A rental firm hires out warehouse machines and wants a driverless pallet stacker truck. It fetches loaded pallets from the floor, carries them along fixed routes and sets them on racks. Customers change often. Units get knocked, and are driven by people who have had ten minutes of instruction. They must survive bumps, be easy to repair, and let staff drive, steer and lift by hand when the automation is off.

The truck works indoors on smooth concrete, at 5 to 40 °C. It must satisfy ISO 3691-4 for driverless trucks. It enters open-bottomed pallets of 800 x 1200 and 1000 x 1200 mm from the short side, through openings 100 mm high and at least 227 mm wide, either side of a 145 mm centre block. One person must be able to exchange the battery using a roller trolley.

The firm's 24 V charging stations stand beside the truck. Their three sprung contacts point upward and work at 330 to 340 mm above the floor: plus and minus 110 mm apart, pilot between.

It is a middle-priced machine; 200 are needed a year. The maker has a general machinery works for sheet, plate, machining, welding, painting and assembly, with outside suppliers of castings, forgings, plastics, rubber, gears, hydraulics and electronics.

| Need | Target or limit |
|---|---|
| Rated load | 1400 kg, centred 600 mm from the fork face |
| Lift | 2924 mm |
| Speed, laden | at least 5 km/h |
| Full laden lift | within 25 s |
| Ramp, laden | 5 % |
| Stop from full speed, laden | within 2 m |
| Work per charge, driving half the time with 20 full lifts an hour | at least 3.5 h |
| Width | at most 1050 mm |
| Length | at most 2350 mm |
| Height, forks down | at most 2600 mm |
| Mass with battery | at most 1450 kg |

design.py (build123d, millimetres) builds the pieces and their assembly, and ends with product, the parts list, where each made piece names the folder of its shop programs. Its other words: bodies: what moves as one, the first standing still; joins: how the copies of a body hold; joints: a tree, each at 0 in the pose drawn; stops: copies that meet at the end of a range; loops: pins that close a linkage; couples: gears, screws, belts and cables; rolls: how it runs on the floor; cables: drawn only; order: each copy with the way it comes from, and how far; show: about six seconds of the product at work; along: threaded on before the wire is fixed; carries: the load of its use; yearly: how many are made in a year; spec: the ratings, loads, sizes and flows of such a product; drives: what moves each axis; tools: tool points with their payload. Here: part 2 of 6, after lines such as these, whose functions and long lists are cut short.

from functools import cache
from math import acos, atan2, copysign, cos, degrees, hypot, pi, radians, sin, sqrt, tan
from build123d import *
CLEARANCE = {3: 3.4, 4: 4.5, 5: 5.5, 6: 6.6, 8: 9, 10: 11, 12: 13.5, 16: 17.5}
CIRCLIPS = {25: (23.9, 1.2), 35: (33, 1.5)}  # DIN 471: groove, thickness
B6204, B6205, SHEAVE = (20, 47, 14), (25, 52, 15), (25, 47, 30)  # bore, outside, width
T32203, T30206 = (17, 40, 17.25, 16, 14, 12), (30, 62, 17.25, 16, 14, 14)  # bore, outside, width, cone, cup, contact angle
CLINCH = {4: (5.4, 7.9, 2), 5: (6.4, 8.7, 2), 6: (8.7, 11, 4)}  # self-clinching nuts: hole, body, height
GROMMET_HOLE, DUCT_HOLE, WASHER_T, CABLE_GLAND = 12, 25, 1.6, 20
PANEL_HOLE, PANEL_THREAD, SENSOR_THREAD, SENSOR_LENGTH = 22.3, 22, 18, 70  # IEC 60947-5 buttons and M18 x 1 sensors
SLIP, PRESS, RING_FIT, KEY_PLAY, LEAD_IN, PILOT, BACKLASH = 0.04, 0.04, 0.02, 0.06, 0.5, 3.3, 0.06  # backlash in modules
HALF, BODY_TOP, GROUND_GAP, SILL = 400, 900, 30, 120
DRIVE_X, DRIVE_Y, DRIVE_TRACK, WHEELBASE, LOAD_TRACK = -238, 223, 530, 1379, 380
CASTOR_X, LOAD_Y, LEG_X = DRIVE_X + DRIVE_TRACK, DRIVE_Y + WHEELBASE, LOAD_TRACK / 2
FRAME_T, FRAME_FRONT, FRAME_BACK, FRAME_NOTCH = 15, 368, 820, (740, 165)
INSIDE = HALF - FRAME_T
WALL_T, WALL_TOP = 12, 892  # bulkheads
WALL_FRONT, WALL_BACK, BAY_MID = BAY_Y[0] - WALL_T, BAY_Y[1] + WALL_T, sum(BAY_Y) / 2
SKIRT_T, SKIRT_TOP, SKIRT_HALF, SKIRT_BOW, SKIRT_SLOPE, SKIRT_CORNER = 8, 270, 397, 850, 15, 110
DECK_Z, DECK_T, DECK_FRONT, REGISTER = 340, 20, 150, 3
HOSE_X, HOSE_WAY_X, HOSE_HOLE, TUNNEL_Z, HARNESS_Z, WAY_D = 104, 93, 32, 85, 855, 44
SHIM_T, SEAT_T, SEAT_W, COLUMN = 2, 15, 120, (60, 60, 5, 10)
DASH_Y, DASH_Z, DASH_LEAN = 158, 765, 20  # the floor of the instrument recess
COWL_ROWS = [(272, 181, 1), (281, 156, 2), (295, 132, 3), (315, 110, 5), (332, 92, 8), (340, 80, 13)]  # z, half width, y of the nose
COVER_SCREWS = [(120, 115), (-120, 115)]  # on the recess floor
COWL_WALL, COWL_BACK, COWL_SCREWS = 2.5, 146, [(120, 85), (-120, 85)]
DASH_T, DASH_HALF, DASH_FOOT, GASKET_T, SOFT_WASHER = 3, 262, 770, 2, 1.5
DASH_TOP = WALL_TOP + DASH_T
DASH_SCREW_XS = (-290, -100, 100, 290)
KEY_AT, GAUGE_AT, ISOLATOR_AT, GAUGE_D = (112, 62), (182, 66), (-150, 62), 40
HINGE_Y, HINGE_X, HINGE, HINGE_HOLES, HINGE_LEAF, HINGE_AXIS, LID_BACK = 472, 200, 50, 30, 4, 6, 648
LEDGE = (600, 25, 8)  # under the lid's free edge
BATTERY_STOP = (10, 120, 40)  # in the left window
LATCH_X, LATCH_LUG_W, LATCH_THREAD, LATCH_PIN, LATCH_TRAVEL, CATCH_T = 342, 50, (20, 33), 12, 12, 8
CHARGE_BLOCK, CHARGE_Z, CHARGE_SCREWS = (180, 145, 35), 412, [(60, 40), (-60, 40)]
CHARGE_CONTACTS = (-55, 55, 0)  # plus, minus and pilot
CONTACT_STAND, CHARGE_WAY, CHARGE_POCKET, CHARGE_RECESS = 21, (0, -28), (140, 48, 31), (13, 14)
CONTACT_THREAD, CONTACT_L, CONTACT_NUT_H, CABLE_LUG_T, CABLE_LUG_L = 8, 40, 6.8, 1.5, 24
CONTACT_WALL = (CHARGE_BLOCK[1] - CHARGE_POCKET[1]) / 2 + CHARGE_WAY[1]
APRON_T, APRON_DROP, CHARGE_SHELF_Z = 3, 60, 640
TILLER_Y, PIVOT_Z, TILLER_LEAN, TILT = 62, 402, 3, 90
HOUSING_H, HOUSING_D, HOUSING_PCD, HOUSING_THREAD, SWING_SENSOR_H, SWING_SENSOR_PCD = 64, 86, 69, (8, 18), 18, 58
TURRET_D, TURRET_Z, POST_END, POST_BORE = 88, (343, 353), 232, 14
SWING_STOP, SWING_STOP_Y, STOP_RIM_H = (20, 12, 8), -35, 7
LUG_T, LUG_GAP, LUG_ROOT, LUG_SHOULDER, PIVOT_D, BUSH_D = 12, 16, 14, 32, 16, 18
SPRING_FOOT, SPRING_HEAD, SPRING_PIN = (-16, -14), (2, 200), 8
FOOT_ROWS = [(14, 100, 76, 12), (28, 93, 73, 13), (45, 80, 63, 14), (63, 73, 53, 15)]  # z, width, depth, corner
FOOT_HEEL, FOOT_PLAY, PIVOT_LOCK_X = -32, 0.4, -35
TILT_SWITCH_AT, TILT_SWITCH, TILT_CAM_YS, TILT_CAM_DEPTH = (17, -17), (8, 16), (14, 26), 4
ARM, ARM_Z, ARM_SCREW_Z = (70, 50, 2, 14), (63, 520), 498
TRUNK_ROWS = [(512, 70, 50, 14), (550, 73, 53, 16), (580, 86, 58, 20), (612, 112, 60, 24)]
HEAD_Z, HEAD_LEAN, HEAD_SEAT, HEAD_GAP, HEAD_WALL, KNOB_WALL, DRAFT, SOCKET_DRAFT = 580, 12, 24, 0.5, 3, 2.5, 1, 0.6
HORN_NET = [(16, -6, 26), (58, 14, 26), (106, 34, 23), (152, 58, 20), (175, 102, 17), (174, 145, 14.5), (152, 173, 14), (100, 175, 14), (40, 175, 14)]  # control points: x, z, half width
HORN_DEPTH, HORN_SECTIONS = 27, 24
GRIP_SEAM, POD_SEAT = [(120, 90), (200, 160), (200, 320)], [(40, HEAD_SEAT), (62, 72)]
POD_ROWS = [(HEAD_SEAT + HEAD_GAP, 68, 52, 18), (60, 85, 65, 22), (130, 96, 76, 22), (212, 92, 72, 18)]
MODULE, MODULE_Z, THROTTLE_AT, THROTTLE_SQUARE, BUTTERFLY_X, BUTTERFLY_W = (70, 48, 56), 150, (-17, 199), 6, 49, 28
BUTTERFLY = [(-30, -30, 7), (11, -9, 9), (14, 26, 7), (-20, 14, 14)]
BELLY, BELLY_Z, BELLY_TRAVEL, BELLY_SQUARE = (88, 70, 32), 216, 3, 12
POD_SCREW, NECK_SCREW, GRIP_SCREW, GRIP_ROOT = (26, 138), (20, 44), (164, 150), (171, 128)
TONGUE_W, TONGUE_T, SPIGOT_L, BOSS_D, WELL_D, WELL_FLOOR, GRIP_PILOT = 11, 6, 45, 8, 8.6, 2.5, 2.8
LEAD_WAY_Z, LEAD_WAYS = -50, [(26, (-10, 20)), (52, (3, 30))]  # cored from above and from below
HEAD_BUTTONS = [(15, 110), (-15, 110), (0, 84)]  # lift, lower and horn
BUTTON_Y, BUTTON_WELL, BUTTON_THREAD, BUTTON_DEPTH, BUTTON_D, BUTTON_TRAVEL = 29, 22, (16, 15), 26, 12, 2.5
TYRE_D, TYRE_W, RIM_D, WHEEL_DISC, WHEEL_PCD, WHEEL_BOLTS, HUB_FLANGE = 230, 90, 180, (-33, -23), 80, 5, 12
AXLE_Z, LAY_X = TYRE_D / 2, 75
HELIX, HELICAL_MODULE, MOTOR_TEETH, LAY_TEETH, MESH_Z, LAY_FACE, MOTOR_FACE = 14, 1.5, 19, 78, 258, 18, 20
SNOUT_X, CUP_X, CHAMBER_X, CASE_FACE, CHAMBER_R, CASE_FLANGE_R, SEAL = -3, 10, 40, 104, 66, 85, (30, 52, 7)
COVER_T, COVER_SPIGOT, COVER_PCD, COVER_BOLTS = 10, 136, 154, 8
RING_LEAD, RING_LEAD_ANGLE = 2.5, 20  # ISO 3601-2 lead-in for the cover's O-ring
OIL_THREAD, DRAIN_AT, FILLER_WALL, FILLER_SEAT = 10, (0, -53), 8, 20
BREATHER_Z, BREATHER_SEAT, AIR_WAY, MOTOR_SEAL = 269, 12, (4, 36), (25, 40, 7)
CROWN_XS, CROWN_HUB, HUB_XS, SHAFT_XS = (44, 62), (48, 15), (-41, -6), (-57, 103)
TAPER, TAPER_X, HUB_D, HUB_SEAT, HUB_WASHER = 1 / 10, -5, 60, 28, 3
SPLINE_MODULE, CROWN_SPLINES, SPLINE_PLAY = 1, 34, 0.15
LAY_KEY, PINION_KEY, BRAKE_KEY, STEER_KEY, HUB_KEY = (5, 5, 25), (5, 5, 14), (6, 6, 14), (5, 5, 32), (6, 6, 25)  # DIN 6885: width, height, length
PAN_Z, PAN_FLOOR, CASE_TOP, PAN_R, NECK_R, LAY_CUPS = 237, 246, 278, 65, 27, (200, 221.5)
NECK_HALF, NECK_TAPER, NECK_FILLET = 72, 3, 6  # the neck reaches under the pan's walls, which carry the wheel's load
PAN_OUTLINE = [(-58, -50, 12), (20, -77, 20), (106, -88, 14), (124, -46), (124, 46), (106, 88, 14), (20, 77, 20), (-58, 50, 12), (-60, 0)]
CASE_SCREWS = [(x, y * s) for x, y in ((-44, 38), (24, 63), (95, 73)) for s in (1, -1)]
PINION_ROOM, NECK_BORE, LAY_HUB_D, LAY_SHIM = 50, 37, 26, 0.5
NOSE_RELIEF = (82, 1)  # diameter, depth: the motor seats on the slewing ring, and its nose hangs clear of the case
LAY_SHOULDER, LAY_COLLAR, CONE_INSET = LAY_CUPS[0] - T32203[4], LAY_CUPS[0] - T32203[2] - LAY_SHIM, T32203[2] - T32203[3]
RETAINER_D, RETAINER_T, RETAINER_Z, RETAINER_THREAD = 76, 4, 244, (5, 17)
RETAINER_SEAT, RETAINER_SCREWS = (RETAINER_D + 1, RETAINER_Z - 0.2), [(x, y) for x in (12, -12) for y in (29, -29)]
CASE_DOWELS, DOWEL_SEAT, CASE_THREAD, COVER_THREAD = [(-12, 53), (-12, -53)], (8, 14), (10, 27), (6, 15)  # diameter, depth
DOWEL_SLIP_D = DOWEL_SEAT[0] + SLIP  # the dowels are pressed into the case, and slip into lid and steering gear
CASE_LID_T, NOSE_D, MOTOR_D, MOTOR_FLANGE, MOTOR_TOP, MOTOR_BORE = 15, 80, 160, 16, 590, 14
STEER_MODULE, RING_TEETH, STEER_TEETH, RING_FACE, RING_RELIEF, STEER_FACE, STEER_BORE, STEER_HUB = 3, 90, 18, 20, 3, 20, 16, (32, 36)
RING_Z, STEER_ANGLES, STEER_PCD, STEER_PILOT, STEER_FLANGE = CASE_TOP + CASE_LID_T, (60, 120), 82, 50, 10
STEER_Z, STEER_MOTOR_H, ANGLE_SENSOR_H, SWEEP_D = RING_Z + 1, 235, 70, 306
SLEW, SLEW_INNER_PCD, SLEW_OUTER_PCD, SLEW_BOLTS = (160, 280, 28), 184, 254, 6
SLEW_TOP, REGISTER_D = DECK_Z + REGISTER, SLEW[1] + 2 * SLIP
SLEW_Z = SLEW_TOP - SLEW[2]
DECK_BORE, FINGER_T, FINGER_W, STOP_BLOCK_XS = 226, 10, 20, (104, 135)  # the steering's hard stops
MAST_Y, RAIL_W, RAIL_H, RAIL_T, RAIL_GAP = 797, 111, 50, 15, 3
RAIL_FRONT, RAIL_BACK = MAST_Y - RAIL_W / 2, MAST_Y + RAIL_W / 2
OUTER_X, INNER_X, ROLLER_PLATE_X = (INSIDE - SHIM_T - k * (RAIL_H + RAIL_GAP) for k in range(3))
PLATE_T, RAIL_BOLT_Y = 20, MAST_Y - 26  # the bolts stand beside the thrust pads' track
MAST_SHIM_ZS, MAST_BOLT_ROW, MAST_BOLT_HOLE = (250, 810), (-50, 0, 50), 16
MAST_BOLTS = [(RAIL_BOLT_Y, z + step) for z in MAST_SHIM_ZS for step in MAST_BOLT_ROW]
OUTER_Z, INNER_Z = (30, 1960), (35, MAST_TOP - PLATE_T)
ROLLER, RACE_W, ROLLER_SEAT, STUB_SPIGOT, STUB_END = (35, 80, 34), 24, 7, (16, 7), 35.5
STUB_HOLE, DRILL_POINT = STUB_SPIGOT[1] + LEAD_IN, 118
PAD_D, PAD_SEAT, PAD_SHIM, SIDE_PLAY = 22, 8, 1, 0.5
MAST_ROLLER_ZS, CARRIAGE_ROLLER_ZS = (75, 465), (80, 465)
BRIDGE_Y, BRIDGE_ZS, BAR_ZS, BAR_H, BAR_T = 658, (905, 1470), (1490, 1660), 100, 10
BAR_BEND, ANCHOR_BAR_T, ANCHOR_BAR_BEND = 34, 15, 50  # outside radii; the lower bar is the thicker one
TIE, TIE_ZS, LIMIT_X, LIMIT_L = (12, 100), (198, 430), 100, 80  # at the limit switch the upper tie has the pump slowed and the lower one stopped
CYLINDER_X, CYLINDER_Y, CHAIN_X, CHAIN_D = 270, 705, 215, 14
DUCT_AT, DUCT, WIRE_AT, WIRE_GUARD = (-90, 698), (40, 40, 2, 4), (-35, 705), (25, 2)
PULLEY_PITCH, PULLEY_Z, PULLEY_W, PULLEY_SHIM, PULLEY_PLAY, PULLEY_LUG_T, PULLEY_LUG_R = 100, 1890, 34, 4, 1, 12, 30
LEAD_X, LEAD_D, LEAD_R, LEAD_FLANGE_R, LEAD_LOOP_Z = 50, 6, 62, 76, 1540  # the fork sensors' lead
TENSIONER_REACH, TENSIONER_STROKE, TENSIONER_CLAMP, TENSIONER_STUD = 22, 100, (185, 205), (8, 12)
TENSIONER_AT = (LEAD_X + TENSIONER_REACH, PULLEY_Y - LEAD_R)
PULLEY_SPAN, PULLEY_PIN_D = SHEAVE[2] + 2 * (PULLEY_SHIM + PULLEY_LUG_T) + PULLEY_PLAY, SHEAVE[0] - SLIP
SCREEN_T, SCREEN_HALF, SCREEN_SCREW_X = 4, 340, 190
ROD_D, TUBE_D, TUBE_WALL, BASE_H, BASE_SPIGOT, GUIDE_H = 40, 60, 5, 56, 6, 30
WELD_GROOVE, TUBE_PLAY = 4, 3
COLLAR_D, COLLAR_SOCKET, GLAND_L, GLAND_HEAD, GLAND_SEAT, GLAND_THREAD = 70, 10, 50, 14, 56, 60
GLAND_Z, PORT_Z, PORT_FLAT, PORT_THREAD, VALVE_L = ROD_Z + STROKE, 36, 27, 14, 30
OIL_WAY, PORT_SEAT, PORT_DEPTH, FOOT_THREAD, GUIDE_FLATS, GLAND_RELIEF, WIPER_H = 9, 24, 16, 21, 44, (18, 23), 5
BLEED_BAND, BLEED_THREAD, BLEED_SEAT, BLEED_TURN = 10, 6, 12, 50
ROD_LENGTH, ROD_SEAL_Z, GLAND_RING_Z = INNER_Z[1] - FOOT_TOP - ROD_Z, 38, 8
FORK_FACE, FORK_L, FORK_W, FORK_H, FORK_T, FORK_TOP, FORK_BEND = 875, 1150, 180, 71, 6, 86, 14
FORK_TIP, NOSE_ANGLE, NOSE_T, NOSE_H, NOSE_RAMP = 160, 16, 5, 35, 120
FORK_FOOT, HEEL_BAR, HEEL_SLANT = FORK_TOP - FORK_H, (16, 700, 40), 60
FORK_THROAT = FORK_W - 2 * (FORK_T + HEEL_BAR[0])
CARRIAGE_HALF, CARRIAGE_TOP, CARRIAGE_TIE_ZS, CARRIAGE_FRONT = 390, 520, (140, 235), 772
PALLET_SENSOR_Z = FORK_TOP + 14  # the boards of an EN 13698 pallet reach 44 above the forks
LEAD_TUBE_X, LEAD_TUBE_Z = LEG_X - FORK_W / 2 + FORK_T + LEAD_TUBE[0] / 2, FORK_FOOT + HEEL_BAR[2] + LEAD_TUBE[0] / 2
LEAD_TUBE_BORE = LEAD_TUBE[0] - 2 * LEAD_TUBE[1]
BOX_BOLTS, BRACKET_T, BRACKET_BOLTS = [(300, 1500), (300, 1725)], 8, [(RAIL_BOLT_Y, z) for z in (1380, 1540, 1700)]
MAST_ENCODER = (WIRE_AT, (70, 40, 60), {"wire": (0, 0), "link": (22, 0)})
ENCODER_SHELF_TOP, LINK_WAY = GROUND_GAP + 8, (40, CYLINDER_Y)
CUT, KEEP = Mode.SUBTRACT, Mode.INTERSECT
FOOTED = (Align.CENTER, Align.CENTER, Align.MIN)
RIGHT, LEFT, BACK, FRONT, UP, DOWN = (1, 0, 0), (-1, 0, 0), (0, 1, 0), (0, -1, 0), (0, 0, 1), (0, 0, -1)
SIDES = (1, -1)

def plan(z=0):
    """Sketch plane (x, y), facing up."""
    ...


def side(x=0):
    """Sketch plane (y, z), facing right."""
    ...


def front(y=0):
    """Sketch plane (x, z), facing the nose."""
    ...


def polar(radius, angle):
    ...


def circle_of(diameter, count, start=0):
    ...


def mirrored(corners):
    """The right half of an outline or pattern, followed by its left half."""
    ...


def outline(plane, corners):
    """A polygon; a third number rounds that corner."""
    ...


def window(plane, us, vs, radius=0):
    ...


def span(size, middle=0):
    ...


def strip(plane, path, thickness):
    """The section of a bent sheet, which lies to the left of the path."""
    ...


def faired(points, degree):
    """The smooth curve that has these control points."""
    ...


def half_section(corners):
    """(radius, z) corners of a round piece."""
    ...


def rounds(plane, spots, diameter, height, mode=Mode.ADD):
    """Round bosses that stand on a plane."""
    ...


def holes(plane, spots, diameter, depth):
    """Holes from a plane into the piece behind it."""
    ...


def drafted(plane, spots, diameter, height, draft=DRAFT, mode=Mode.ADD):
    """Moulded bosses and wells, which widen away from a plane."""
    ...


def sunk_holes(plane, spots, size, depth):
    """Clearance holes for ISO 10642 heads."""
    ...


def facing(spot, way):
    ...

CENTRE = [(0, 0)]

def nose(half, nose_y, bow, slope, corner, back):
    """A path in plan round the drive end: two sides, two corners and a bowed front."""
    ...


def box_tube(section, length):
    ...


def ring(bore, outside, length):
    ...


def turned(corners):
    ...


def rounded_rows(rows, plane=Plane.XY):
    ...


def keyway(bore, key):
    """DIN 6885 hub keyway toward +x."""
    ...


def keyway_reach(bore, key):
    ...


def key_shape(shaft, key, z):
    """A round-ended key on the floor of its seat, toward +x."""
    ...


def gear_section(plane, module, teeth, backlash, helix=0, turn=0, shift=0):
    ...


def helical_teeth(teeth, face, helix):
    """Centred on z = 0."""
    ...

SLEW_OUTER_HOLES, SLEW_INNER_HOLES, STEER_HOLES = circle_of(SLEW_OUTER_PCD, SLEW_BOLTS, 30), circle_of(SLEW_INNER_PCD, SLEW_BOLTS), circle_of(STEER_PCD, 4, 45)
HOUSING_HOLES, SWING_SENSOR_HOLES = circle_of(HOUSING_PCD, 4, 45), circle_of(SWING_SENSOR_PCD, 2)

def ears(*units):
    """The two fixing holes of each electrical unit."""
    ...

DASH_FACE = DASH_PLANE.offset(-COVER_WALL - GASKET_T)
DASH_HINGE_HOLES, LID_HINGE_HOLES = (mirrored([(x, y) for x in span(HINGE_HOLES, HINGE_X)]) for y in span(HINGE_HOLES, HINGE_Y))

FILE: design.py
def make_dash():
    """The top of the body, folded down behind the cover's window to carry the switches."""
    face_y = lambda z: DASH_FACE.origin.Y + (z - DASH_FACE.origin.Z) * tan(radians(DASH_LEAN))
    rim = [(DASH_HALF, DECK_FRONT), (DASH_HALF, 226, 3), (325, 226), (372, 256), (395, 338), (395, FRAME_FRONT - 1), (INSIDE - 1, FRAME_FRONT - 1), (INSIDE - 1, HINGE_Y)]
    with BuildPart() as dash:
        extrude(strip(side(), [(HINGE_Y - 2, DASH_TOP), (face_y(DASH_TOP), DASH_TOP, 2 * DASH_T), (face_y(DASH_FOOT), DASH_FOOT)], DASH_T), HALF, both=True)
        extrude(outline(plan(), mirrored(rim)), BODY_TOP, mode=KEEP)
        holes(DASH_FACE, [KEY_AT, ISOLATOR_AT], PANEL_HOLE, DASH_T)
        holes(DASH_FACE, [GAUGE_AT], GAUGE_D + 0.5, DASH_T)
        holes(DASH_FACE, COVER_SCREWS, CLINCH[6][0], DASH_T)
        holes(plan(DASH_TOP), [(x, WALL_FRONT + WALL_T / 2) for x in DASH_SCREW_XS], CLEARANCE[6], DASH_T)
        holes(plan(DASH_TOP), DASH_HINGE_HOLES, CLEARANCE[5], DASH_T)
    return dash.part


def make_dash_gasket():
    with BuildPart() as gasket:
        extrude(window(plan(), span(440), span(18, COVER_SCREWS[0][1]), 3), GASKET_T)
        rounds(plan(), COVER_SCREWS, CLEARANCE[6], GASKET_T, CUT)
    return gasket.part


def make_battery_lid():
    with BuildPart() as lid:
        extrude(window(plan(), span(2 * INSIDE - 4), (HINGE_Y + 2, LID_BACK), 6), DASH_T)
        extrude(window(plan(), span(100), span(26, LID_BACK - 35), 12), DASH_T, mode=CUT)  # hand hold and gas vent
        rounds(plan(), LID_HINGE_HOLES, CLEARANCE[5], DASH_T, CUT)
    return lid.part


def make_lid_ledge():
    with BuildPart() as ledge:
        Box(*LEDGE)
    return ledge.part


def make_battery_stop():
    with BuildPart() as stop:
        Box(*BATTERY_STOP, align=FOOTED)
    return stop.part


def make_latch_lug():
    """Holds the sprung pin that drops into the battery tray"""
    half, reach = LATCH_LUG_W / 2, INSIDE - LATCH_X
    with BuildPart() as lug:
        extrude(outline(plan(), [(-half, -half, 12), (reach, -half), (reach, half), (-half, half, 12)]), WALL_T)
        rounds(plan(), CENTRE, LATCH_THREAD[0], WALL_T, CUT)
    return lug.part


def charge_pocket():
    return window(plan(), *map(span, CHARGE_POCKET, CHARGE_WAY), 9)


def make_charging_block():
    """Three contacts in its underside meet the charging station's brushes; z points out of the truck."""
    width, height, depth = CHARGE_BLOCK
    with BuildPart() as block:
        extrude(window(plan(), span(width), span(height)), depth)
        extrude(charge_pocket(), CHARGE_POCKET[2], mode=CUT)
        with Locations(plan(depth)), Locations(*CHARGE_SCREWS):
            CounterBoreHole(CLEARANCE[6] / 2, CHARGE_RECESS[0] / 2, CHARGE_RECESS[1], depth)
        holes(front(-height / 2), [(x, CONTACT_STAND) for x in CHARGE_CONTACTS], CLEARANCE[CONTACT_THREAD], CONTACT_WALL)
    return block.part


def make_charging_apron():
    """Keeps the station's brushes off the steel tray"""
    width, height, _ = CHARGE_BLOCK
    with BuildPart() as apron:
        extrude(window(plan(), span(width), (-height / 2 - APRON_DROP, height / 2), 3), APRON_T)
        extrude(charge_pocket(), APRON_T, mode=CUT)
        rounds(plan(), CHARGE_SCREWS, CLEARANCE[6], APRON_T, CUT)
    return apron.part


def cowl_body(wall=0):
    """The cowl as one solid, at a depth under the outside; it is open at the back."""
    sections = [outline(plan(z - wall), nose(half - wall, y + wall, 1.8 * half, SKIRT_SLOPE, 36, COWL_BACK + wall)) for z, half, y in COWL_ROWS]
    with BuildPart() as body:
        loft(sections)
        if not wall:
            extrude(sections[0], SKIRT_TOP - COWL_ROWS[0][0])
    return body.part


def make_cowl():
    top = COWL_ROWS[-1][0]
    with BuildPart() as hollow:
        add(cowl_body(COWL_WALL))
        drafted(plan(SKIRT_TOP), COWL_SCREWS, BOSS_D, top - SKIRT_TOP, mode=CUT)
    with BuildPart() as cowl:
        add(cowl_body())
        add(hollow.part, mode=CUT)
        drafted(plan(SKIRT_TOP), COWL_SCREWS, PILOT + 0.2, 32, -DRAFT / 2, CUT)
        with BuildSketch(plan(top)):  # open to the back, so that it slides off under the tiller
            SlotCenterPoint((0, COWL_BACK), (0, TILLER_Y), TURRET_D)
        extrude(amount=-2 * COWL_WALL, mode=CUT)
        holes(plan(top), [(DRIVE_X, DRIVE_Y)], SWEEP_D, top)  # clears the steered gearbox
    return cowl.part


# ---------------------------------------------------------------- tiller
TILLER = Pos(0, TILLER_Y, PIVOT_Z) * Rot(X=-TILLER_LEAN)
HEAD = Pos(Z=HEAD_Z) * Rot(X=-HEAD_LEAN)
ARM_SCREWS = [facing((x, ARM[1] / 2, ARM_SCREW_Z), BACK) for x in span(26)]
YOKE_SCREWS = [Plane(HEAD.inverse() * seat.location) for seat in ARM_SCREWS]
PARTING, MODULE_SCREW = Plane(origin=(0, 0, 0), x_dir=LEFT, z_dir=BACK), facing((0, MODULE[1] / 2, MODULE_Z + 20), BACK)
TONGUE_FACE, TONGUE_HOLES = PARTING.offset(TONGUE_T / 2), mirrored([NECK_SCREW, GRIP_SCREW])
BUTTON_SEAT = PARTING.offset(BUTTON_Y)
SCREW_WELLS = [(seat, spots, WELL_D, CLEARANCE[4]) for seat, spots in ((PARTING, mirrored([POD_SCREW])), (TONGUE_FACE, TONGUE_HOLES), (MODULE_SCREW, CENTRE))]
HEAD_WELLS = [*SCREW_WELLS, (BUTTON_SEAT, HEAD_BUTTONS, BUTTON_WELL, BUTTON_THREAD[0] + 0.2)]  # seat, spots, well, hole
PIVOT_LOCK = facing((PIVOT_LOCK_X, 0, FOOT_HEEL), DOWN)


def tiller_housing_profile():
    seat, outside, width, rim = (B6205[1] - RING_FIT) / 2, HOUSING_D / 2, B6205[2], HOUSING_H + STOP_RIM_H
    return [(seat + LEAD_IN, 0), (outside, 0), (outside, rim), (seat + LEAD_IN, rim), (seat + LEAD_IN, HOUSING_H), (seat, HOUSING_H - LEAD_IN),
            (seat, HOUSING_H - width), (seat - 3, HOUSING_H - width), (seat - 3, width), (seat, width), (seat, LEAD_IN)]


def make_tiller_housing():
    """Seats two 6205 bearings; the half rim on top ends the tiller's swing"""
    with BuildPart() as housing:
        revolve(half_section(tiller_housing_profile()))
        extrude(window(plan(HOUSING_H), span(TURRET_D), (-TURRET_D, SWING_STOP[0] / 2)), STOP_RIM_H, mode=CUT)
        rounds(plan(), HOUSING_HOLES, *HOUSING_THREAD, CUT)
    return housing.part


def make_tiller_post():
    """Hollow for the tiller's lead."""
    shaft, (groove, clip), bore, shoulder = B6205[0] / 2, CIRCLIPS[25], POST_BORE / 2, SKIRT_TOP + HOUSING_H
    with BuildPart() as post:
        revolve(half_section([(bore, POST_END), (9.5, POST_END), (10, POST_END + LEAD_IN), (10, 264), (shaft - LEAD_IN, 264), (shaft, 264 + LEAD_IN), (shaft, SKIRT_TOP - clip - 0.1),
                              (groove / 2, SKIRT_TOP - clip - 0.1), (groove / 2, SKIRT_TOP), (shaft, SKIRT_TOP), (shaft, shoulder), (15.5, shoulder), (15.5, TURRET_Z[0]),
                              (TURRET_D / 2, TURRET_Z[0]), (TURRET_D / 2, TURRET_Z[1] - 1), (TURRET_D / 2 - 1, TURRET_Z[1]), (bore + 5, TURRET_Z[1]), (bore, TURRET_Z[1] - 5)]))
    return post.part


def make_tiller_lug():
    """The shoulder stops the arm upright and the root's front face stops it lowered."""
    foot = lambda y: (y, (TURRET_Z[1] - PIVOT_Z) / cos(radians(TILLER_LEAN)) + y * tan(radians(TILLER_LEAN)))
    with BuildPart() as lug:
        extrude(outline(side(), [foot(LUG_ROOT), (LUG_ROOT, -30), (-31, -30, 30), (-31, LUG_SHOULDER, 30), (38, LUG_SHOULDER, 2), foot(38)]), LUG_T / 2, both=True)
        holes(side(LUG_T / 2), CENTRE, BUSH_D, LUG_T)
        holes(side(LUG_T / 2), [SPRING_FOOT], SPRING_PIN, LUG_T)
    return lug.part


def make_switch_lug():
    with BuildPart() as lug:
        add(make_tiller_lug())
        holes(side(LUG_T / 2), [TILT_SWITCH_AT], TILT_SWITCH[0], LUG_T)
    return lug.part


def make_swing_stop():
    with BuildPart() as block:
        Box(*SWING_STOP, align=FOOTED)
    return block.part


def tiller_foot_pocket():
    """Room for lugs, gas spring and lead. The land between two slots covers the tilt switch from 9 to 81 degrees; beyond these the truck brakes"""
    corners = [(-33, -LUG_ROOT), (-45, -LUG_ROOT), (-45, -40), (45, -40), (45, LUG_SHOULDER), (19, LUG_SHOULDER), (19, ARM_Z[0]), (-22, ARM_Z[0]), (-33, FOOT_ROWS[0][0])]
    with BuildPart() as pocket:
        extrude(outline(side(), corners), LUG_GAP / 2 + LUG_T + FOOT_PLAY, both=True)
        for s in SIDES:
            extrude(window(side(), [s * y for y in TILT_CAM_YS], (-40, -9)), LUG_GAP / 2 + LUG_T + FOOT_PLAY + TILT_CAM_DEPTH)
    return pocket.part


def tiller_foot_casting():
    z, width, depth, corner = FOOT_ROWS[0]
    with BuildPart() as foot:
        extrude(window(plan(z), span(width), span(depth), corner), -50)
        extrude(outline(side(), [(-40, z), (-40, -LUG_ROOT + 2), (-16, FOOT_HEEL, 16), (18, FOOT_HEEL, 20), (40, -8), (40, z)]), width, both=True, mode=KEEP)
        loft(rounded_rows(FOOT_ROWS))
        add(tiller_foot_pocket(), mode=CUT)
    return foot.part


def make_tiller_foot():
    with BuildPart() as foot:
        add(tiller_foot_casting())
        holes(side(FOOT_ROWS[0][1] / 2), CENTRE, PIVOT_D, FOOT_ROWS[0][1])
        holes(PIVOT_LOCK, CENTRE, 6, -FOOT_HEEL)
    return foot.part


def make_tiller_arm():
    with BuildPart() as arm:
        with Locations((0, 0, ARM_Z[0])):
            add(box_tube(ARM, ARM_Z[1]))
        split(bisect_by=Plane(Pos(Z=ARM_Z[1]) * Rot(X=-HEAD_LEAN)), keep=Keep.BOTTOM)
        holes(side(ARM[0] / 2), [SPRING_HEAD], SPRING_PIN, ARM[0])
        for seat in ARM_SCREWS:
            holes(seat, CENTRE, CLEARANCE[6], ARM[2])
    return arm.part


def horn_sections(hand, wall=0):
    """One loop of the head: the hand guard, rising into the grip."""
    spine, sections = faired([(hand * x, half, z) for x, z, half in HORN_NET], 3), []
    for k in range(HORN_SECTIONS + 1):
        (x, half, z), way = spine @ (k / HORN_SECTIONS), spine % (k / HORN_SECTIONS)
        with BuildSketch(Plane(origin=(x, 0, z), x_dir=(way.Z, 0, -way.X), z_dir=(way.X, 0, way.Z))) as section:
            Ellipse(half - wall, HORN_DEPTH / 2 - wall)
        sections.append(section.sketch)
    return sections


def lead_ways():
    return [window(plan(LEAD_WAY_Z), span(width), ys, 8) for width, ys in LEAD_WAYS]


def tiller_yoke_casting():
    arm, (width, depth, wall, corner) = Plane(HEAD.inverse()), ARM
    shoulder = (ARM_Z[1] - HEAD_Z) * cos(radians(HEAD_LEAN))
    with BuildPart() as yoke:
        loft(rounded_rows(TRUNK_ROWS, arm))
        extrude(window(plan(shoulder), span(200), span(200)), HEAD_SEAT - shoulder, mode=KEEP)
        extrude(window(arm.offset(ARM_Z[1] + 10), span(width - 2 * wall - 0.5), span(depth - 2 * wall - 0.5), corner - wall), -2 * SPIGOT_L)
        split(bisect_by=plan(shoulder - SPIGOT_L))
        for hand in SIDES:
            loft(horn_sections(hand))
        for seam in (GRIP_SEAM, POD_SEAT):
            extrude(outline(front(), mirrored(seam)), 100, both=True, mode=CUT)
        with BuildSketch(front()):
            for tongue in ((GRIP_ROOT, GRIP_SCREW), ((NECK_SCREW[0], HEAD_SEAT - 6), NECK_SCREW)):
                SlotArc(Edge.make_line(*tongue), TONGUE_W)
            mirror(about=Plane.YZ)
        extrude(amount=TONGUE_T / 2, both=True)
        for way, s in zip(lead_ways(), SIDES):
            extrude(way, s * 100, mode=CUT)
    return yoke.part


def make_tiller_yoke():
    """The hand guard plugs into the arm, and the head's shells are screwed together on its four tongues."""
    with BuildPart() as yoke:
        add(tiller_yoke_casting())
        holes(TONGUE_FACE, TONGUE_HOLES, CLEARANCE[4], TONGUE_T)
        for seat in YOKE_SCREWS:
            holes(seat, CENTRE, 6, 17)
    return yoke.part


def head_body(wall=0):
    """Pod and grips as one solid, at a depth under the outside."""
    def pod_section(z, width, depth, corner):
        half, deep = width / 2 - wall, depth / 2 - wall
        narrow = half - deep * tan(radians(3 * DRAFT))
        return outline(plan(z), mirrored([(narrow, -deep, corner - wall), (half, 0), (narrow, deep, corner - wall)]))

    with BuildPart() as body:
        for hand in SIDES:
            loft(horn_sections(hand, wall))
        extrude(outline(front(), mirrored([(x, z + HEAD_GAP) for x, z in GRIP_SEAM])), 100, both=True, mode=KEEP)
        loft([pod_section(*row) for row in POD_ROWS])
    return body.part


def head_shell(keep, bosses):
    """One half of the head, with a drafted boss from each (plane, spots, diameter) to its wall."""
    with BuildPart() as hollow:
        add(head_body(HEAD_WALL))
        for boss in bosses:
            drafted(*boss, 45, mode=CUT)
    with BuildPart() as shell:
        add(head_body())
        add(hollow.part, mode=CUT)
        split(bisect_by=front(), keep=keep)
    return shell.part


def throttle_slot():
    y, z = THROTTLE_AT
    return outline(side(), [(0, z - 6.5), (0, z + 6.5), (y - 5, z + 5, 4), (y - 5, z - 5, 4)])


def make_front_shell():
    bosses = [(front(), POD_SCREW, PILOT + 0.2, 34), (front(-TONGUE_T / 2), NECK_SCREW, PILOT + 0.2, 23), (front(-TONGUE_T / 2), GRIP_SCREW, GRIP_PILOT, 8.2)]
    with BuildPart() as shell:
        add(head_shell(Keep.TOP, [(seat, mirrored([spot]), BOSS_D) for seat, spot, *_ in bosses]))
        for seat, spot, pilot, depth in bosses:
            drafted(seat, mirrored([spot]), pilot, depth, -DRAFT / 2, CUT)
        extrude(throttle_slot(), BUTTERFLY_X, both=True, mode=CUT)
    return shell.part


def make_rear_shell():
    with BuildPart() as shell:
        add(head_shell(Keep.BOTTOM, [(seat, spots, well + 4) for seat, spots, well, _ in HEAD_WELLS]))
        for seat, spots, well, hole in HEAD_WELLS:
            drafted(seat.offset(WELL_FLOOR), spots, well, 45, mode=CUT)
            rounds(seat, spots, hole, WELL_FLOOR, CUT)
    return shell.part


def belly_body(wall=0):
    with BuildPart() as body:
        extrude(window(plan(), span(BELLY[0] - 2 * wall), span(BELLY[1] - 2 * wall), 22 - wall), BELLY[2] - wall, taper=2 * DRAFT)
        fillet(body.edges().group_by(Axis.Z)[-1], 18 - wall)
    return body.part


def knob(body, square, height):
    """A hollow cap with a square socket for its shaft."""
    with BuildPart() as cap:
        add(body())
        add(body(KNOB_WALL), mode=CUT)
        extrude(window(plan(), span(square + 3), span(square + 3), 1.5), height - 1, taper=-DRAFT)
        extrude(window(plan(), span(square + 0.15), span(square + 0.15)), height - KNOB_WALL, taper=SOCKET_DRAFT, mode=CUT)
    return cap.part


def make_belly_button():
    return knob(belly_body, BELLY_SQUARE, BELLY[2])


def butterfly_body(wall=0):
    """The throttle rocker; z is its shaft."""
    with BuildPart() as body:
        with BuildSketch():
            add(outline(plan(), BUTTERFLY))
            if wall:
                offset(amount=-wall)
        extrude(amount=BUTTERFLY_W - wall, taper=2 * DRAFT)
        fillet(body.edges().group_by(Axis.Z)[-1], 4 - wall)
    return body.part


def make_right_butterfly():
    with BuildPart() as rocker:
        add(knob(butterfly_body, THROTTLE_SQUARE, BUTTERFLY_W))
        holes(plan(BUTTERFLY_W), CENTRE, CLEARANCE[3], KNOB_WALL)
    return rocker.part


def make_left_butterfly():
    return mirror(make_right_butterfly(), Plane.XY)


# ---------------------------------------------------------------- drive unit
AXLE = Plane(origin=(0, 0, AXLE_Z), x_dir=BACK, z_dir=RIGHT)
LAY = Plane(Pos(LAY_X, 0))
FILLER = facing((LAY_X + PAN_R + FILLER_WALL, 0, MESH_Z), RIGHT)  # filled to this plug, the helical gears dip 4 into the oil
BREATHER = facing((*PAN_OUTLINE[-1], BREATHER_Z), LEFT)
COVER_HOLES, WHEEL_HOLES = circle_of(COVER_PCD, COVER_BOLTS, 180 / COVER_BOLTS), circle_of(WHEEL_PCD, WHEEL_BOLTS)


def gear_case_body(stock=0):
    """The outside, parted on y = 0; stock adds drafted machining allowance to the joint faces."""
    barrel = [(0, SNOUT_X - 2), (39, SNOUT_X), (43, 27, 6), (74, 31, 8), (76, 82, 3), (CASE_FLANGE_R, 85, 3), (CASE_FLANGE_R, CASE_FACE + stock), (0, CASE_FACE + 4 * stock)]
    keel = [(0, PAN_Z), (100, PAN_Z + 3), (100, CASE_TOP + stock), (0, CASE_TOP + 2 * stock)]
    with BuildPart() as body:
        extrude(outline(plan(PAN_Z), PAN_OUTLINE), 60)
        rounds(LAY.offset(PAN_Z), CENTRE, 2 * PAN_R + 14, 60)
        extrude(outline(side(), mirrored(keel)), 200, both=True, mode=KEEP)
        extrude(outline(LAY.offset(AXLE_Z), mirrored([(NECK_R - NECK_TAPER, -NECK_HALF, 10), (NECK_R, 0, 100), (NECK_R - NECK_TAPER, NECK_HALF, 10)])), PAN_FLOOR - AXLE_Z)
        fillet(body.edges(Select.NEW), NECK_FILLET)
        revolve(outline(Plane(AXLE.location * Rot(X=90)), barrel), Axis(AXLE.origin, RIGHT))
        with Locations(FILLER):
            add(turned([(0, -FILLER_WALL), (FILLER_SEAT / 2, -FILLER_WALL), (FILLER_SEAT / 2, stock), (0, 1.2 * stock)]))
    return body.part


def make_gear_case():
    face = AXLE.offset(CASE_FACE)
    with BuildPart() as case:
        add(gear_case_body())
        holes(face, CENTRE, COVER_SPIGOT, COVER_T + 1)
        drafted(face.offset(-RING_LEAD), CENTRE, COVER_SPIGOT, RING_LEAD, RING_LEAD_ANGLE, CUT)
        holes(face, CENTRE, 2 * CHAMBER_R, CASE_FACE - CHAMBER_X)
        holes(face, CENTRE, T30206[1] - RING_FIT, CASE_FACE - CUP_X)
        holes(face, CENTRE, SEAL[1], CASE_FACE - SNOUT_X + 2)
        holes(face, COVER_HOLES, *COVER_THREAD)
        holes(LAY.offset(CASE_TOP), CENTRE, 2 * PAN_R, CASE_TOP - PAN_FLOOR)
        holes(plan(CASE_TOP), CENTRE, PINION_ROOM, CASE_TOP - PAN_FLOOR)
        holes(plan(CASE_TOP), CENTRE, *NOSE_RELIEF)
        holes(LAY.offset(PAN_FLOOR), CENTRE, T32203[1] + RING_FIT, PAN_FLOOR - LAY_SHOULDER)
        holes(LAY.offset(PAN_FLOOR), CENTRE, NECK_BORE, PAN_FLOOR - AXLE_Z)
        holes(LAY.offset(PAN_FLOOR), CENTRE, RETAINER_SEAT[0], PAN_FLOOR - RETAINER_SEAT[1])
        holes(LAY.offset(RETAINER_SEAT[1]), RETAINER_SCREWS, *RETAINER_THREAD)
        holes(plan(CASE_TOP), CASE_SCREWS, *CASE_THREAD)
        holes(plan(CASE_TOP), CASE_DOWELS, *DOWEL_SEAT)
        holes(FILLER, CENTRE, OIL_THREAD, 2 * FILLER_WALL)
        holes(BREATHER, CENTRE, OIL_THREAD, BREATHER_SEAT)
        holes(BREATHER, CENTRE, *AIR_WAY)
    return case.part


def make_case_lid():
    """Its joint and the bolt over the oil take liquid sealant, which is not drawn"""
    with BuildPart() as lid:
        extrude(outline(plan(), PAN_OUTLINE), CASE_LID_T)
        rounds(LAY, CENTRE, 2 * PAN_R + 14, CASE_LID_T)
        rounds(plan(), CENTRE, SLEW_INNER_PCD + 32, CASE_LID_T)
        rounds(plan(), CENTRE, NOSE_D, CASE_LID_T, CUT)
        rounds(plan(), SLEW_INNER_HOLES, 10, CASE_LID_T, CUT)
        rounds(plan(), CASE_DOWELS, DOWEL_SLIP_D, CASE_LID_T, CUT)
        sunk_holes(plan(CASE_LID_T), CASE_SCREWS, 10, CASE_LID_T)
    return lid.part


def make_case_cover():
    """Carries the wheel shaft's second bearing; z = 0 is the joint face."""
    spigot, cup, groove = (COVER_SPIGOT - 3 * SLIP) / 2, (T30206[1] - RING_FIT) / 2, COVER_SPIGOT / 2 - 2.4
    with BuildPart() as cover:
        revolve(half_section([(0, COVER_T), (CASE_FLANGE_R - 1, COVER_T), (CASE_FLANGE_R, COVER_T - 1), (CASE_FLANGE_R, 0), (spigot, 0), (spigot, -3), (groove, -3), (groove, -7), (spigot, -7),
                              (spigot, 1 - COVER_T), (spigot - 1, -COVER_T), (39, -COVER_T), (39, -15), (cup + LEAD_IN, -15), (cup, LEAD_IN - 15), (cup, 0), (cup - 4, 0), (cup - 4, 2), (0, 2)]))
        holes(plan(COVER_T), COVER_HOLES, CLEARANCE[6], COVER_T)
        holes(plan(COVER_T), [DRAIN_AT], OIL_THREAD, 2 * COVER_T)
    return cover.part


SPLINE_XS, TAPER_END, HUB_KEY_X = (CUP_X + T30206[2], CROWN_XS[1] - LEAD_IN), HUB_XS[0] + 1, sum(HUB_XS) / 2


def spline_radii(teeth):
    """Just under the roots, and over the tips."""
    return [SPLINE_MODULE * (teeth / 2 + depth) for depth in (-1.4, 1)]


def splined_hole(teeth):
    return gear_section(plan(), SPLINE_MODULE, teeth, 0, shift=SPLINE_PLAY)


def taper_radius(x):
    return (T30206[0] + RING_FIT + TAPER * (x - TAPER_X)) / 2


def wheel_shaft_profile():
    journal, (start, end), (near, far), tip = taper_radius(TAPER_X), SHAFT_XS, SPLINE_XS, spline_radii(CROWN_SPLINES)[1]
    return [(0, start + 3), (1.7, start), (8.8, start), (10, start + 1.2), (10, HUB_XS[0] - 2), (8.8, HUB_XS[0] - 2), (8.8, TAPER_END), (taper_radius(TAPER_END), TAPER_END), (journal, TAPER_X),
            (journal, near), (tip, near), (tip, far - LEAD_IN), (tip - LEAD_IN, far), (journal, far), (journal, end - 1), (journal - LEAD_IN, end), (1.7, end), (0, end - 3)]


def make_wheel_shaft():
    """An involute spline takes the 450 N m from the crown wheel, and a keyed 1:10 taper gives them to the hub."""
    with BuildPart() as shaft:
        revolve(half_section(wheel_shaft_profile()))
        with BuildSketch(plan(SPLINE_XS[0])):
            Circle(SPLINE_MODULE * CROWN_SPLINES)
            add(gear_section(plan(), SPLINE_MODULE, CROWN_SPLINES, 0), mode=CUT)
        extrude(amount=SPLINE_XS[1] - SPLINE_XS[0], mode=CUT)
        extrude(key_shape(HUB_SEAT, HUB_KEY, HUB_KEY_X), HUB_KEY[1], mode=CUT)
    return shaft.part


def wheel_hub_profile():
    (start, end), flange = HUB_XS, WHEEL_DISC[1]
    return [(taper_radius(start), start), (24, start), (25 - SLIP, start + 1), (25 - SLIP, flange), (52, flange), (52, flange + HUB_FLANGE), (HUB_D / 2, flange + HUB_FLANGE), (HUB_D / 2, end),
            (taper_radius(end) + LEAD_IN, end), (taper_radius(end - LEAD_IN), end - LEAD_IN)]


def make_wheel_hub():
    with BuildPart() as hub:
        revolve(half_section(wheel_hub_profile()))
        extrude(keyway(HUB_SEAT, HUB_KEY), HUB_XS[0], mode=CUT)
        rounds(plan(WHEEL_DISC[1]), WHEEL_HOLES, 10, HUB_FLANGE, CUT)
    return hub.part


def make_crown_collar():
    """Its length sets the bevel gears' backlash."""
    return ring(2 * spline_radii(CROWN_SPLINES)[1] + 0.2, 44, CROWN_XS[0] - CUP_X - T30206[2])


def make_crown_spacer():
    """Its length sets the wheel bearings' preload."""
    return ring(T30206[0] + 0.2, 41, CASE_FACE - T30206[2] - CROWN_XS[1] - CROWN_HUB[1])


def make_lay_spacer():
    """The lay nut draws the cones, which stand back to back, onto it. The shim above it sets their preload, and the one behind the pinion's head its depth of mesh."""
    return ring(T32203[0] + 0.2, 23, LAY_CUPS[1] - LAY_CUPS[0] + 2 * CONE_INSET - LAY_SHIM)


def make_cup_spacer():
    return ring(32, T32203[1] - 0.2, LAY_CUPS[1] - LAY_CUPS[0])


def make_cup_retainer():
    """Clamps both cups and their spacer on the bore's shoulder; z = 0 is under its flange."""
    bore, spigot, end = NECK_BORE / 2, (T32203[1] - SLIP) / 2, LAY_CUPS[1] + T32203[4] - RETAINER_Z
    with BuildPart() as retainer:
        revolve(half_section([(bore, end), (spigot - 0.3, end), (spigot, end + 1), (spigot, 0), (RETAINER_D / 2, 0), (RETAINER_D / 2, RETAINER_T), (bore, RETAINER_T)]))
        sunk_holes(plan(RETAINER_T), RETAINER_SCREWS, RETAINER_THREAD[0], RETAINER_T)
    return retainer.part


LAY_HUB = MESH_Z - LAY_CUPS[1] - T32203[2]
LAY_KEYWAYS = (2 * keyway_reach(T32203[0], LAY_KEY), LAY_KEY[0] + KEY_PLAY)


def make_lay_gear():
    with BuildPart() as gear:
        add(helical_teeth(LAY_TEETH, LAY_FACE, -HELIX))
        rounds(plan(-LAY_HUB), CENTRE, LAY_HUB_D, LAY_HUB)
        Hole(T32203[0] / 2)
        extrude(window(plan(), *map(span, LAY_KEYWAYS)), LAY_HUB, both=True, mode=CUT)
    return gear.part


def make_motor_pinion():
    with BuildPart() as gear:
        add(helical_teeth(MOTOR_TEETH, MOTOR_FACE, HELIX))
        Hole(MOTOR_BORE / 2)
        extrude(keyway(MOTOR_BORE, PINION_KEY), MOTOR_FACE, both=True, mode=CUT)
    return gear.part


def steering_gear_hub():
    seat, spigot, bore = SLEW_Z - RING_Z, (SLEW[0] - SLIP) / 2, NOSE_D / 2
    return [(bore, 0), (105, 0), (105, seat), (spigot, seat), (spigot, seat + 4), (spigot - 1, seat + 5), (bore + 1, seat + 5), (bore, seat + 4)]

def make_steering_gear():
    """The countersink under it squeezes an O-ring between the lid and the motor's nose."""
    with BuildPart() as gear:
        extrude(gear_section(plan(), STEER_MODULE, RING_TEETH, BACKLASH * STEER_MODULE), RING_FACE)
        revolve(half_section(steering_gear_hub()))
        with Locations(-plan()):
            CounterSinkHole(NOSE_D / 2, NOSE_D / 2 + RING_RELIEF, counter_sink_angle=90)
        rounds(plan(), SLEW_INNER_HOLES, CLEARANCE[10], SLEW_Z - RING_Z, CUT)
        rounds(plan(), CASE_DOWELS, DOWEL_SLIP_D, SLEW_TOP - RING_Z, CUT)
    return gear.part


FINGER_BOLTS = SLEW_INNER_HOLES[4:]


def make_steering_finger():
    """Lies under two motor bolts; its nose meets the stop blocks at full lock."""
    with BuildPart() as finger:
        extrude(outline(plan(), mirrored([(FINGER_W / 2, 1.5 - DECK_BORE / 2), (FINGER_W / 2, 0)])), FINGER_T)
        rounds(plan(), CENTRE, 2 * STOP_BLOCK_XS[0] - 2, FINGER_T)
        extrude(outline(plan(), [(0, 0), *mirrored([polar(DECK_BORE, -52)])]), FINGER_T, mode=KEEP)
        rounds(plan(), CENTRE, MOTOR_D + 2, FINGER_T, CUT)
        rounds(plan(), FINGER_BOLTS, CLEARANCE[10], FINGER_T, CUT)
    return finger.part


def make_stop_block():
    with BuildPart() as block:
        Box(STOP_BLOCK_XS[1] - STOP_BLOCK_XS[0], FINGER_W, FINGER_T, align=FOOTED)
    return block.part


def make_steering_pinion():
    with BuildPart() as gear:
        extrude(gear_section(plan(), STEER_MODULE, STEER_TEETH, BACKLASH * STEER_MODULE, turn=180 / STEER_TEETH), STEER_FACE)
        rounds(plan(), CENTRE, *STEER_HUB)
        Hole(STEER_BORE / 2)
        extrude(keyway(STEER_BORE, STEER_KEY), STEER_HUB[1], mode=CUT)
    return gear.part


# ---------------------------------------------------------------- mast
def rail_section(z):
    """A channel with its back on y = 0, open toward +y."""
    return strip(plan(z), [(-RAIL_W / 2, RAIL_H), (-RAIL_W / 2, 0), (RAIL_W / 2, 0), (RAIL_W / 2, RAIL_H)], RAIL_T)


def outer_rail(hand):
    with BuildPart() as rail:
        extrude(rail_section(OUTER_Z[0]), OUTER_Z[1] - OUTER_Z[0])
        for bolts, size in ((MAST_BOLTS, 12), (BRACKET_BOLTS, 10)):
            holes(front(), [(hand * (y - MAST_Y), z) for y, z in bolts], size, RAIL_T)
    return rail.part


def make_right_outer_rail():
    return outer_rail(1)


def make_left_outer_rail():
    return outer_rail(-1)


def make_mast_shim():
    """Chosen from 1 to 3 thick to fill the gap between the welded mast and the welded chassis"""
    with BuildPart() as shim:
        extrude(window(side(), (-26, 44), span(150), 4), SHIM_T / 2, both=True)
        holes(side(SHIM_T / 2), [(0, z) for z in MAST_BOLT_ROW], MAST_BOLT_HOLE, SHIM_T)
    return shim.part


def make_inner_rail():
    """The stubs' holes are blind, so that the carriage's pads find an unbroken web."""
    radius = STUB_SPIGOT[0] / 2
    with BuildPart() as rail:
        extrude(rail_section(INNER_Z[0]), INNER_Z[1] - INNER_Z[0])
        with Locations(front()), Locations(*[(0, z) for z in MAST_ROLLER_ZS]):
            add(turned([(0, 0), (radius, 0), (radius, -STUB_HOLE), (0, -STUB_HOLE - radius / tan(radians(DRILL_POINT / 2)))]), mode=CUT)
    return rail.part


CYLINDERS, HOSE_WAYS = mirrored([(CYLINDER_X, CYLINDER_Y)]), mirrored([(HOSE_X, CYLINDER_Y)])
SCREEN_SCREWS = mirrored([(SCREEN_SCREW_X, z + PLATE_T / 2) for z in BRIDGE_ZS])


def make_mast_foot():
    with BuildPart() as foot:
        extrude(outline(plan(), mirrored([(OUTER_X - 1, WALL_BACK + 2, 10), (OUTER_X - 1, RAIL_FRONT), (OUTER_X - RAIL_H, RAIL_FRONT), (OUTER_X - RAIL_H, RAIL_FRONT - RAIL_GAP)])), PLATE_T)
        rounds(plan(), CYLINDERS, CLEARANCE[12], PLATE_T, CUT)
        rounds(plan(), HOSE_WAYS, HOSE_HOLE, PLATE_T, CUT)
        rounds(plan(), [LINK_WAY], DUCT_HOLE, PLATE_T, CUT)
        holes(plan(PLATE_T), ears(MAST_ENCODER), 5, 12)
    return foot.part


def make_bridge():
    """Joins the outer rails and holds the cylinder tubes."""
    with BuildPart() as bridge:
        extrude(outline(plan(), mirrored([(OUTER_X - 1, BRIDGE_Y, 30), (OUTER_X - 1, RAIL_FRONT), (OUTER_X - RAIL_H, RAIL_FRONT), (OUTER_X - RAIL_H, RAIL_FRONT - 14, 5)])), PLATE_T)
        rounds(plan(), CYLINDERS, TUBE_D + TUBE_PLAY, PLATE_T, CUT)
        rounds(plan(), [*mirrored([(CHAIN_X, CYLINDER_Y)]), WIRE_AT], CLEARANCE[16], PLATE_T, CUT)
        rounds(plan(), [DUCT_AT], DUCT_HOLE, PLATE_T, CUT)
        rounds(plan(), [TENSIONER_AT], TENSIONER_STUD[0], PLATE_T, CUT)
        holes(front(BRIDGE_Y), mirrored([(SCREEN_SCREW_X, PLATE_T / 2)]), 6, 18)
    return bridge.part


def bar_section(thickness, bend):
    return strip(plan(), [(5 - OUTER_X, RAIL_FRONT), (5 - OUTER_X, BRIDGE_Y, bend), (OUTER_X - 5, BRIDGE_Y, bend), (OUTER_X - 5, RAIL_FRONT)], thickness)


def make_anchor_bar():
    """Stands on the upper bridge, and carries the chain anchors' twist past the cylinders' holes to the rails."""
    with BuildPart() as bar:
        extrude(bar_section(ANCHOR_BAR_T, ANCHOR_BAR_BEND), BAR_H)
    return bar.part


def make_bridge_bar():
    with BuildPart() as bar:
        extrude(bar_section(BAR_T, BAR_BEND), BAR_H)
        holes(front(BRIDGE_Y), [(LIMIT_X, BAR_H / 2)], SENSOR_THREAD, BAR_T)
    return bar.part


DUCT_LENGTH = BRIDGE_ZS[1] - BRIDGE_ZS[0] - PLATE_T
TIE_LENGTH = 2 * (INNER_X - RAIL_H)


def make_cable_duct():
    return box_tube(DUCT, DUCT_LENGTH)


def make_wire_guard():
    return ring(WIRE_GUARD[0] - 2 * WIRE_GUARD[1], WIRE_GUARD[0], DUCT_LENGTH)


def make_mast_screen():
    with BuildPart() as screen:
        extrude(window(front(), span(2 * SCREEN_HALF), (BRIDGE_ZS[0] - 5, BRIDGE_ZS[1] + PLATE_T + 5), 12), SCREEN_T)
        rounds(front(), SCREEN_SCREWS, 7, SCREEN_T, CUT)
    return screen.part


def make_inner_tie():
    with BuildPart() as tie:
        Box(TIE_LENGTH, *TIE)
    return tie.part


def make_top_plate():
    with BuildPart() as plate:
        extrude(outline(plan(), mirrored([(312, 668, 50), (INSIDE, 735, 30), (INSIDE, RAIL_BACK, 15)])), PLATE_T)
        sunk_holes(plan(PLATE_T), CYLINDERS, 12, PLATE_T)
        rounds(plan(), [WIRE_AT], 5, 12, CUT)
    return plate.part


def make_pulley_lug():
    top = INNER_Z[1] - PULLEY_Z
    with BuildPart() as lug:
        extrude(outline(side(), mirrored([(PULLEY_LUG_R, -PULLEY_LUG_R, 24), (PULLEY_LUG_R, top)])), PULLEY_LUG_T / 2, both=True)
        holes(front(-PULLEY_LUG_R), CENTRE, 6, PULLEY_LUG_R)
        holes(side(PULLEY_LUG_T / 2), CENTRE, SHEAVE[0] + 0.3, PULLEY_LUG_T)
    return lug.part


def sheave(tread, flange, groove, grip):
    """A flanged wheel; its bearing is pressed in against a shoulder."""
    seat, half, shoulder = (SHEAVE[1] - grip) / 2, PULLEY_W / 2, -SHEAVE[2] / 2
    rim = [(tread, groove / 2), (flange, groove / 2), (flange, half - 1), (flange - 1, half)]
    return turned([*rim, (seat + LEAD_IN, half), (seat, half - LEAD_IN), (seat, shoulder), (seat - 3, shoulder), (seat - 3, -half), *[(r, -z) for r, z in reversed(rim)]])


def make_pulley():
    return sheave((PULLEY_PITCH - CHAIN_D) / 2, PULLEY_PITCH / 2, 24, PRESS)


def make_lead_pulley():
    """Its flanges pass closer under the top plate than the lead is thick, so that a slack lead stays in the groove"""
    return sheave(LEAD_R - LEAD_D / 2, LEAD_FLANGE_R, LEAD_D + 2, 2 * PRESS)


def make_pulley_pin():
    shaft, (groove, clip) = PULLEY_PIN_D / 2, CIRCLIPS[25]
    end = PULLEY_SPAN + PULLEY_PLAY
    return turned([(0, -4), (16, -4), (16, 0), (shaft, 0), (shaft, end), (groove / 2, end), (groove / 2, end + clip + 0.1), (shaft, end + clip + 0.1), (shaft, end + 3.5), (shaft - 1, end + 4.5), (0, end + 4.5)])


def make_roller_stub():
    """Welded into a rail or roller plate; its end holds the side thrust pad"""
    shaft, spigot, (groove, clip), end = ROLLER[0] / 2, STUB_SPIGOT[0] / 2 - 0.1, CIRCLIPS[35], ROLLER_SEAT + RACE_W
    return turned([(0, -STUB_SPIGOT[1]), (spigot - 1, -STUB_SPIGOT[1]), (spigot, 1 - STUB_SPIGOT[1]), (spigot, 0), (22, 0), (22, ROLLER_SEAT), (shaft, ROLLER_SEAT), (shaft, end), (groove / 2, end), (groove / 2, end + clip + 0.1),
                   (shaft, end + clip + 0.1), (shaft, STUB_END - LEAD_IN), (shaft - LEAD_IN, STUB_END), (PAD_D / 2, STUB_END), (PAD_D / 2, STUB_END - PAD_SEAT), (0, STUB_END - PAD_SEAT)])


def make_thrust_pad():
    """Shims under it set the side play, and the rail keeps it in its seat"""
    radius, length = PAD_D / 2 + PRESS, RAIL_GAP + RAIL_H - RAIL_T - STUB_END + PAD_SEAT - PAD_SHIM - SIDE_PLAY
    return turned([(0, 0), (radius - LEAD_IN, 0), (radius, 1), (radius, length - LEAD_IN), (radius - 1, length), (0, length)])


# ---------------------------------------------------------------- lift cylinders
PORT = facing((PORT_FLAT, 0, PORT_Z), RIGHT)
BLEEDER = facing((COLLAR_D / 2 - 1, 0, -BLEED_BAND / 2), RIGHT)
SPANNER_HOLES, SPANNER_HOLE = circle_of(59, 2), (5, 6)


def make_cylinder_base():
    """The chamfer under the tube's end is the groove for its weld, which is dressed flush."""
    spigot = TUBE_D / 2 - TUBE_WALL - 0.2
    with BuildPart() as base:
        revolve(half_section([(0, 0), (TUBE_D / 2 - 1, 0), (TUBE_D / 2, 1), (TUBE_D / 2, BASE_H - WELD_GROOVE), (TUBE_D / 2 - WELD_GROOVE, BASE_H), (spigot, BASE_H),
                              (spigot, BASE_H + BASE_SPIGOT - 1), (spigot - 1, BASE_H + BASE_SPIGOT), (0, BASE_H + BASE_SPIGOT)]))
        rounds(plan(), CENTRE, 12, FOOT_THREAD, CUT)
        holes(plan(BASE_H + BASE_SPIGOT), CENTRE, OIL_WAY, BASE_H + BASE_SPIGOT - PORT_Z + 5)
        rounds(PORT, CENTRE, PORT_SEAT, 5, CUT)
        holes(PORT, CENTRE, PORT_THREAD, PORT_DEPTH)  # M14 x 1.5 port, ISO 9974
        holes(PORT, CENTRE, OIL_WAY - 2, PORT_FLAT)
    return base.part


def make_cylinder_tube():
    return ring(TUBE_D - 2 * TUBE_WALL, TUBE_D, GLAND_Z - BLEED_BAND - BASE_H)


def make_cylinder_collar():
    """The air that gathers under the gland is let out through a plug in its side."""
    socket, seat, thread, (low, high), foot = TUBE_D / 2 + 0.15, GLAND_SEAT / 2, GLAND_THREAD / 2, GLAND_RELIEF, -BLEED_BAND - COLLAR_SOCKET
    with BuildPart() as collar:
        revolve(half_section([(socket, foot), (COLLAR_D / 2 - 1, foot), (COLLAR_D / 2, foot + 1), (COLLAR_D / 2, GLAND_L), (thread, GLAND_L), (thread, high), (thread + 0.3, high), (thread + 0.3, low),
                              (seat + LEAD_IN, low), (seat, low - 2), (seat, -BLEED_BAND), (socket, -BLEED_BAND)]))
        rounds(BLEEDER, CENTRE, BLEED_SEAT, 5, CUT)
        holes(BLEEDER, CENTRE, BLEED_THREAD, 10)
    return collar.part


def make_gland():
    """Guides the rod and carries O-ring, rod seal and wiper"""
    bore, seat, thread, top = ROD_D / 2 + 0.05, GLAND_SEAT / 2 - 0.05, GLAND_THREAD / 2, GLAND_L + GLAND_HEAD
    low, high = span(4.8, GLAND_RING_Z)
    with BuildPart() as gland:
        revolve(half_section([(bore + LEAD_IN, 0), (seat - 1, 0), (seat, 1), (seat, low), (25.2, low), (25.2, high), (seat, high), (seat, 24), (thread - 1.5, 24), (thread, 25.5), (thread, GLAND_L - 5), (thread - 1.5, GLAND_L - 5),
                              (thread - 1.5, GLAND_L), (COLLAR_D / 2, GLAND_L), (COLLAR_D / 2, top - 1), (COLLAR_D / 2 - 1, top), (24, top), (24, top - WIPER_H), (bore, top - WIPER_H),
                              (bore, ROD_SEAL_Z + 8), (25, ROD_SEAL_Z + 8), (25, ROD_SEAL_Z), (bore, ROD_SEAL_Z), (bore, LEAD_IN)]))
        holes(plan(top), SPANNER_HOLES, *SPANNER_HOLE)
        with Locations(facing((0, 0, top - SPANNER_HOLE[1]), DOWN)), Locations(*SPANNER_HOLES):
            Cone(SPANNER_HOLE[0] / 2, 0, 0.3 * SPANNER_HOLE[0], align=FOOTED, mode=CUT)
    return gland.part


def make_lift_rod():
    with BuildPart() as rod:
        Cylinder(ROD_D / 2, ROD_LENGTH, align=FOOTED)
        rounds(plan(), CENTRE, 12, 28, CUT)
        holes(plan(ROD_LENGTH), CENTRE, 12, 28)
    return rod.part


def make_rod_guide():
    """Ends the stroke on base and gland; oil passes its two flats"""
    outside, hole = TUBE_D / 2 - TUBE_WALL - 0.2, CLEARANCE[12] / 2
    with BuildPart() as guide:
        revolve(half_section([(10, 0), (outside - 2, 0), (outside, 2), (outside, GUIDE_H), (hole, GUIDE_H), (hole, GUIDE_H / 2), (10, GUIDE_H / 2)]))
        Box(GUIDE_FLATS, TUBE_D, GUIDE_H, align=FOOTED, mode=KEEP)
    return guide.part


# ---------------------------------------------------------------- carriage and forks
CARRIAGE_ANCHORS = mirrored([(CHAIN_X, CYLINDER_Y + PULLEY_PITCH)])
TIP_SENSOR_Z = FORK_TOP - FORK_T - NOSE_H / 2


def make_carriage_plate():
    near, far = span(FORK_THROAT, LEG_X)
    notch = [(near, FORK_FOOT), (near, FORK_TOP - FORK_T, 6), (far, FORK_TOP - FORK_T, 6), (far, FORK_FOOT)]
    with BuildPart() as plate:
        extrude(outline(front(), mirrored([*notch, (310, FORK_FOOT, 10), (CARRIAGE_HALF, 70, 20), (CARRIAGE_HALF, CARRIAGE_TOP, 30)])), PLATE_T)
        extrude(window(front(), span(400), (280, 420), 40), PLATE_T, mode=CUT)
        rounds(front(), [(0, PALLET_SENSOR_Z)], SENSOR_THREAD, PLATE_T, CUT)
        rounds(front(), mirrored([(LEAD_TUBE_X, LEAD_TUBE_Z)]), LEAD_TUBE_BORE, PLATE_T, CUT)
    return plate.part
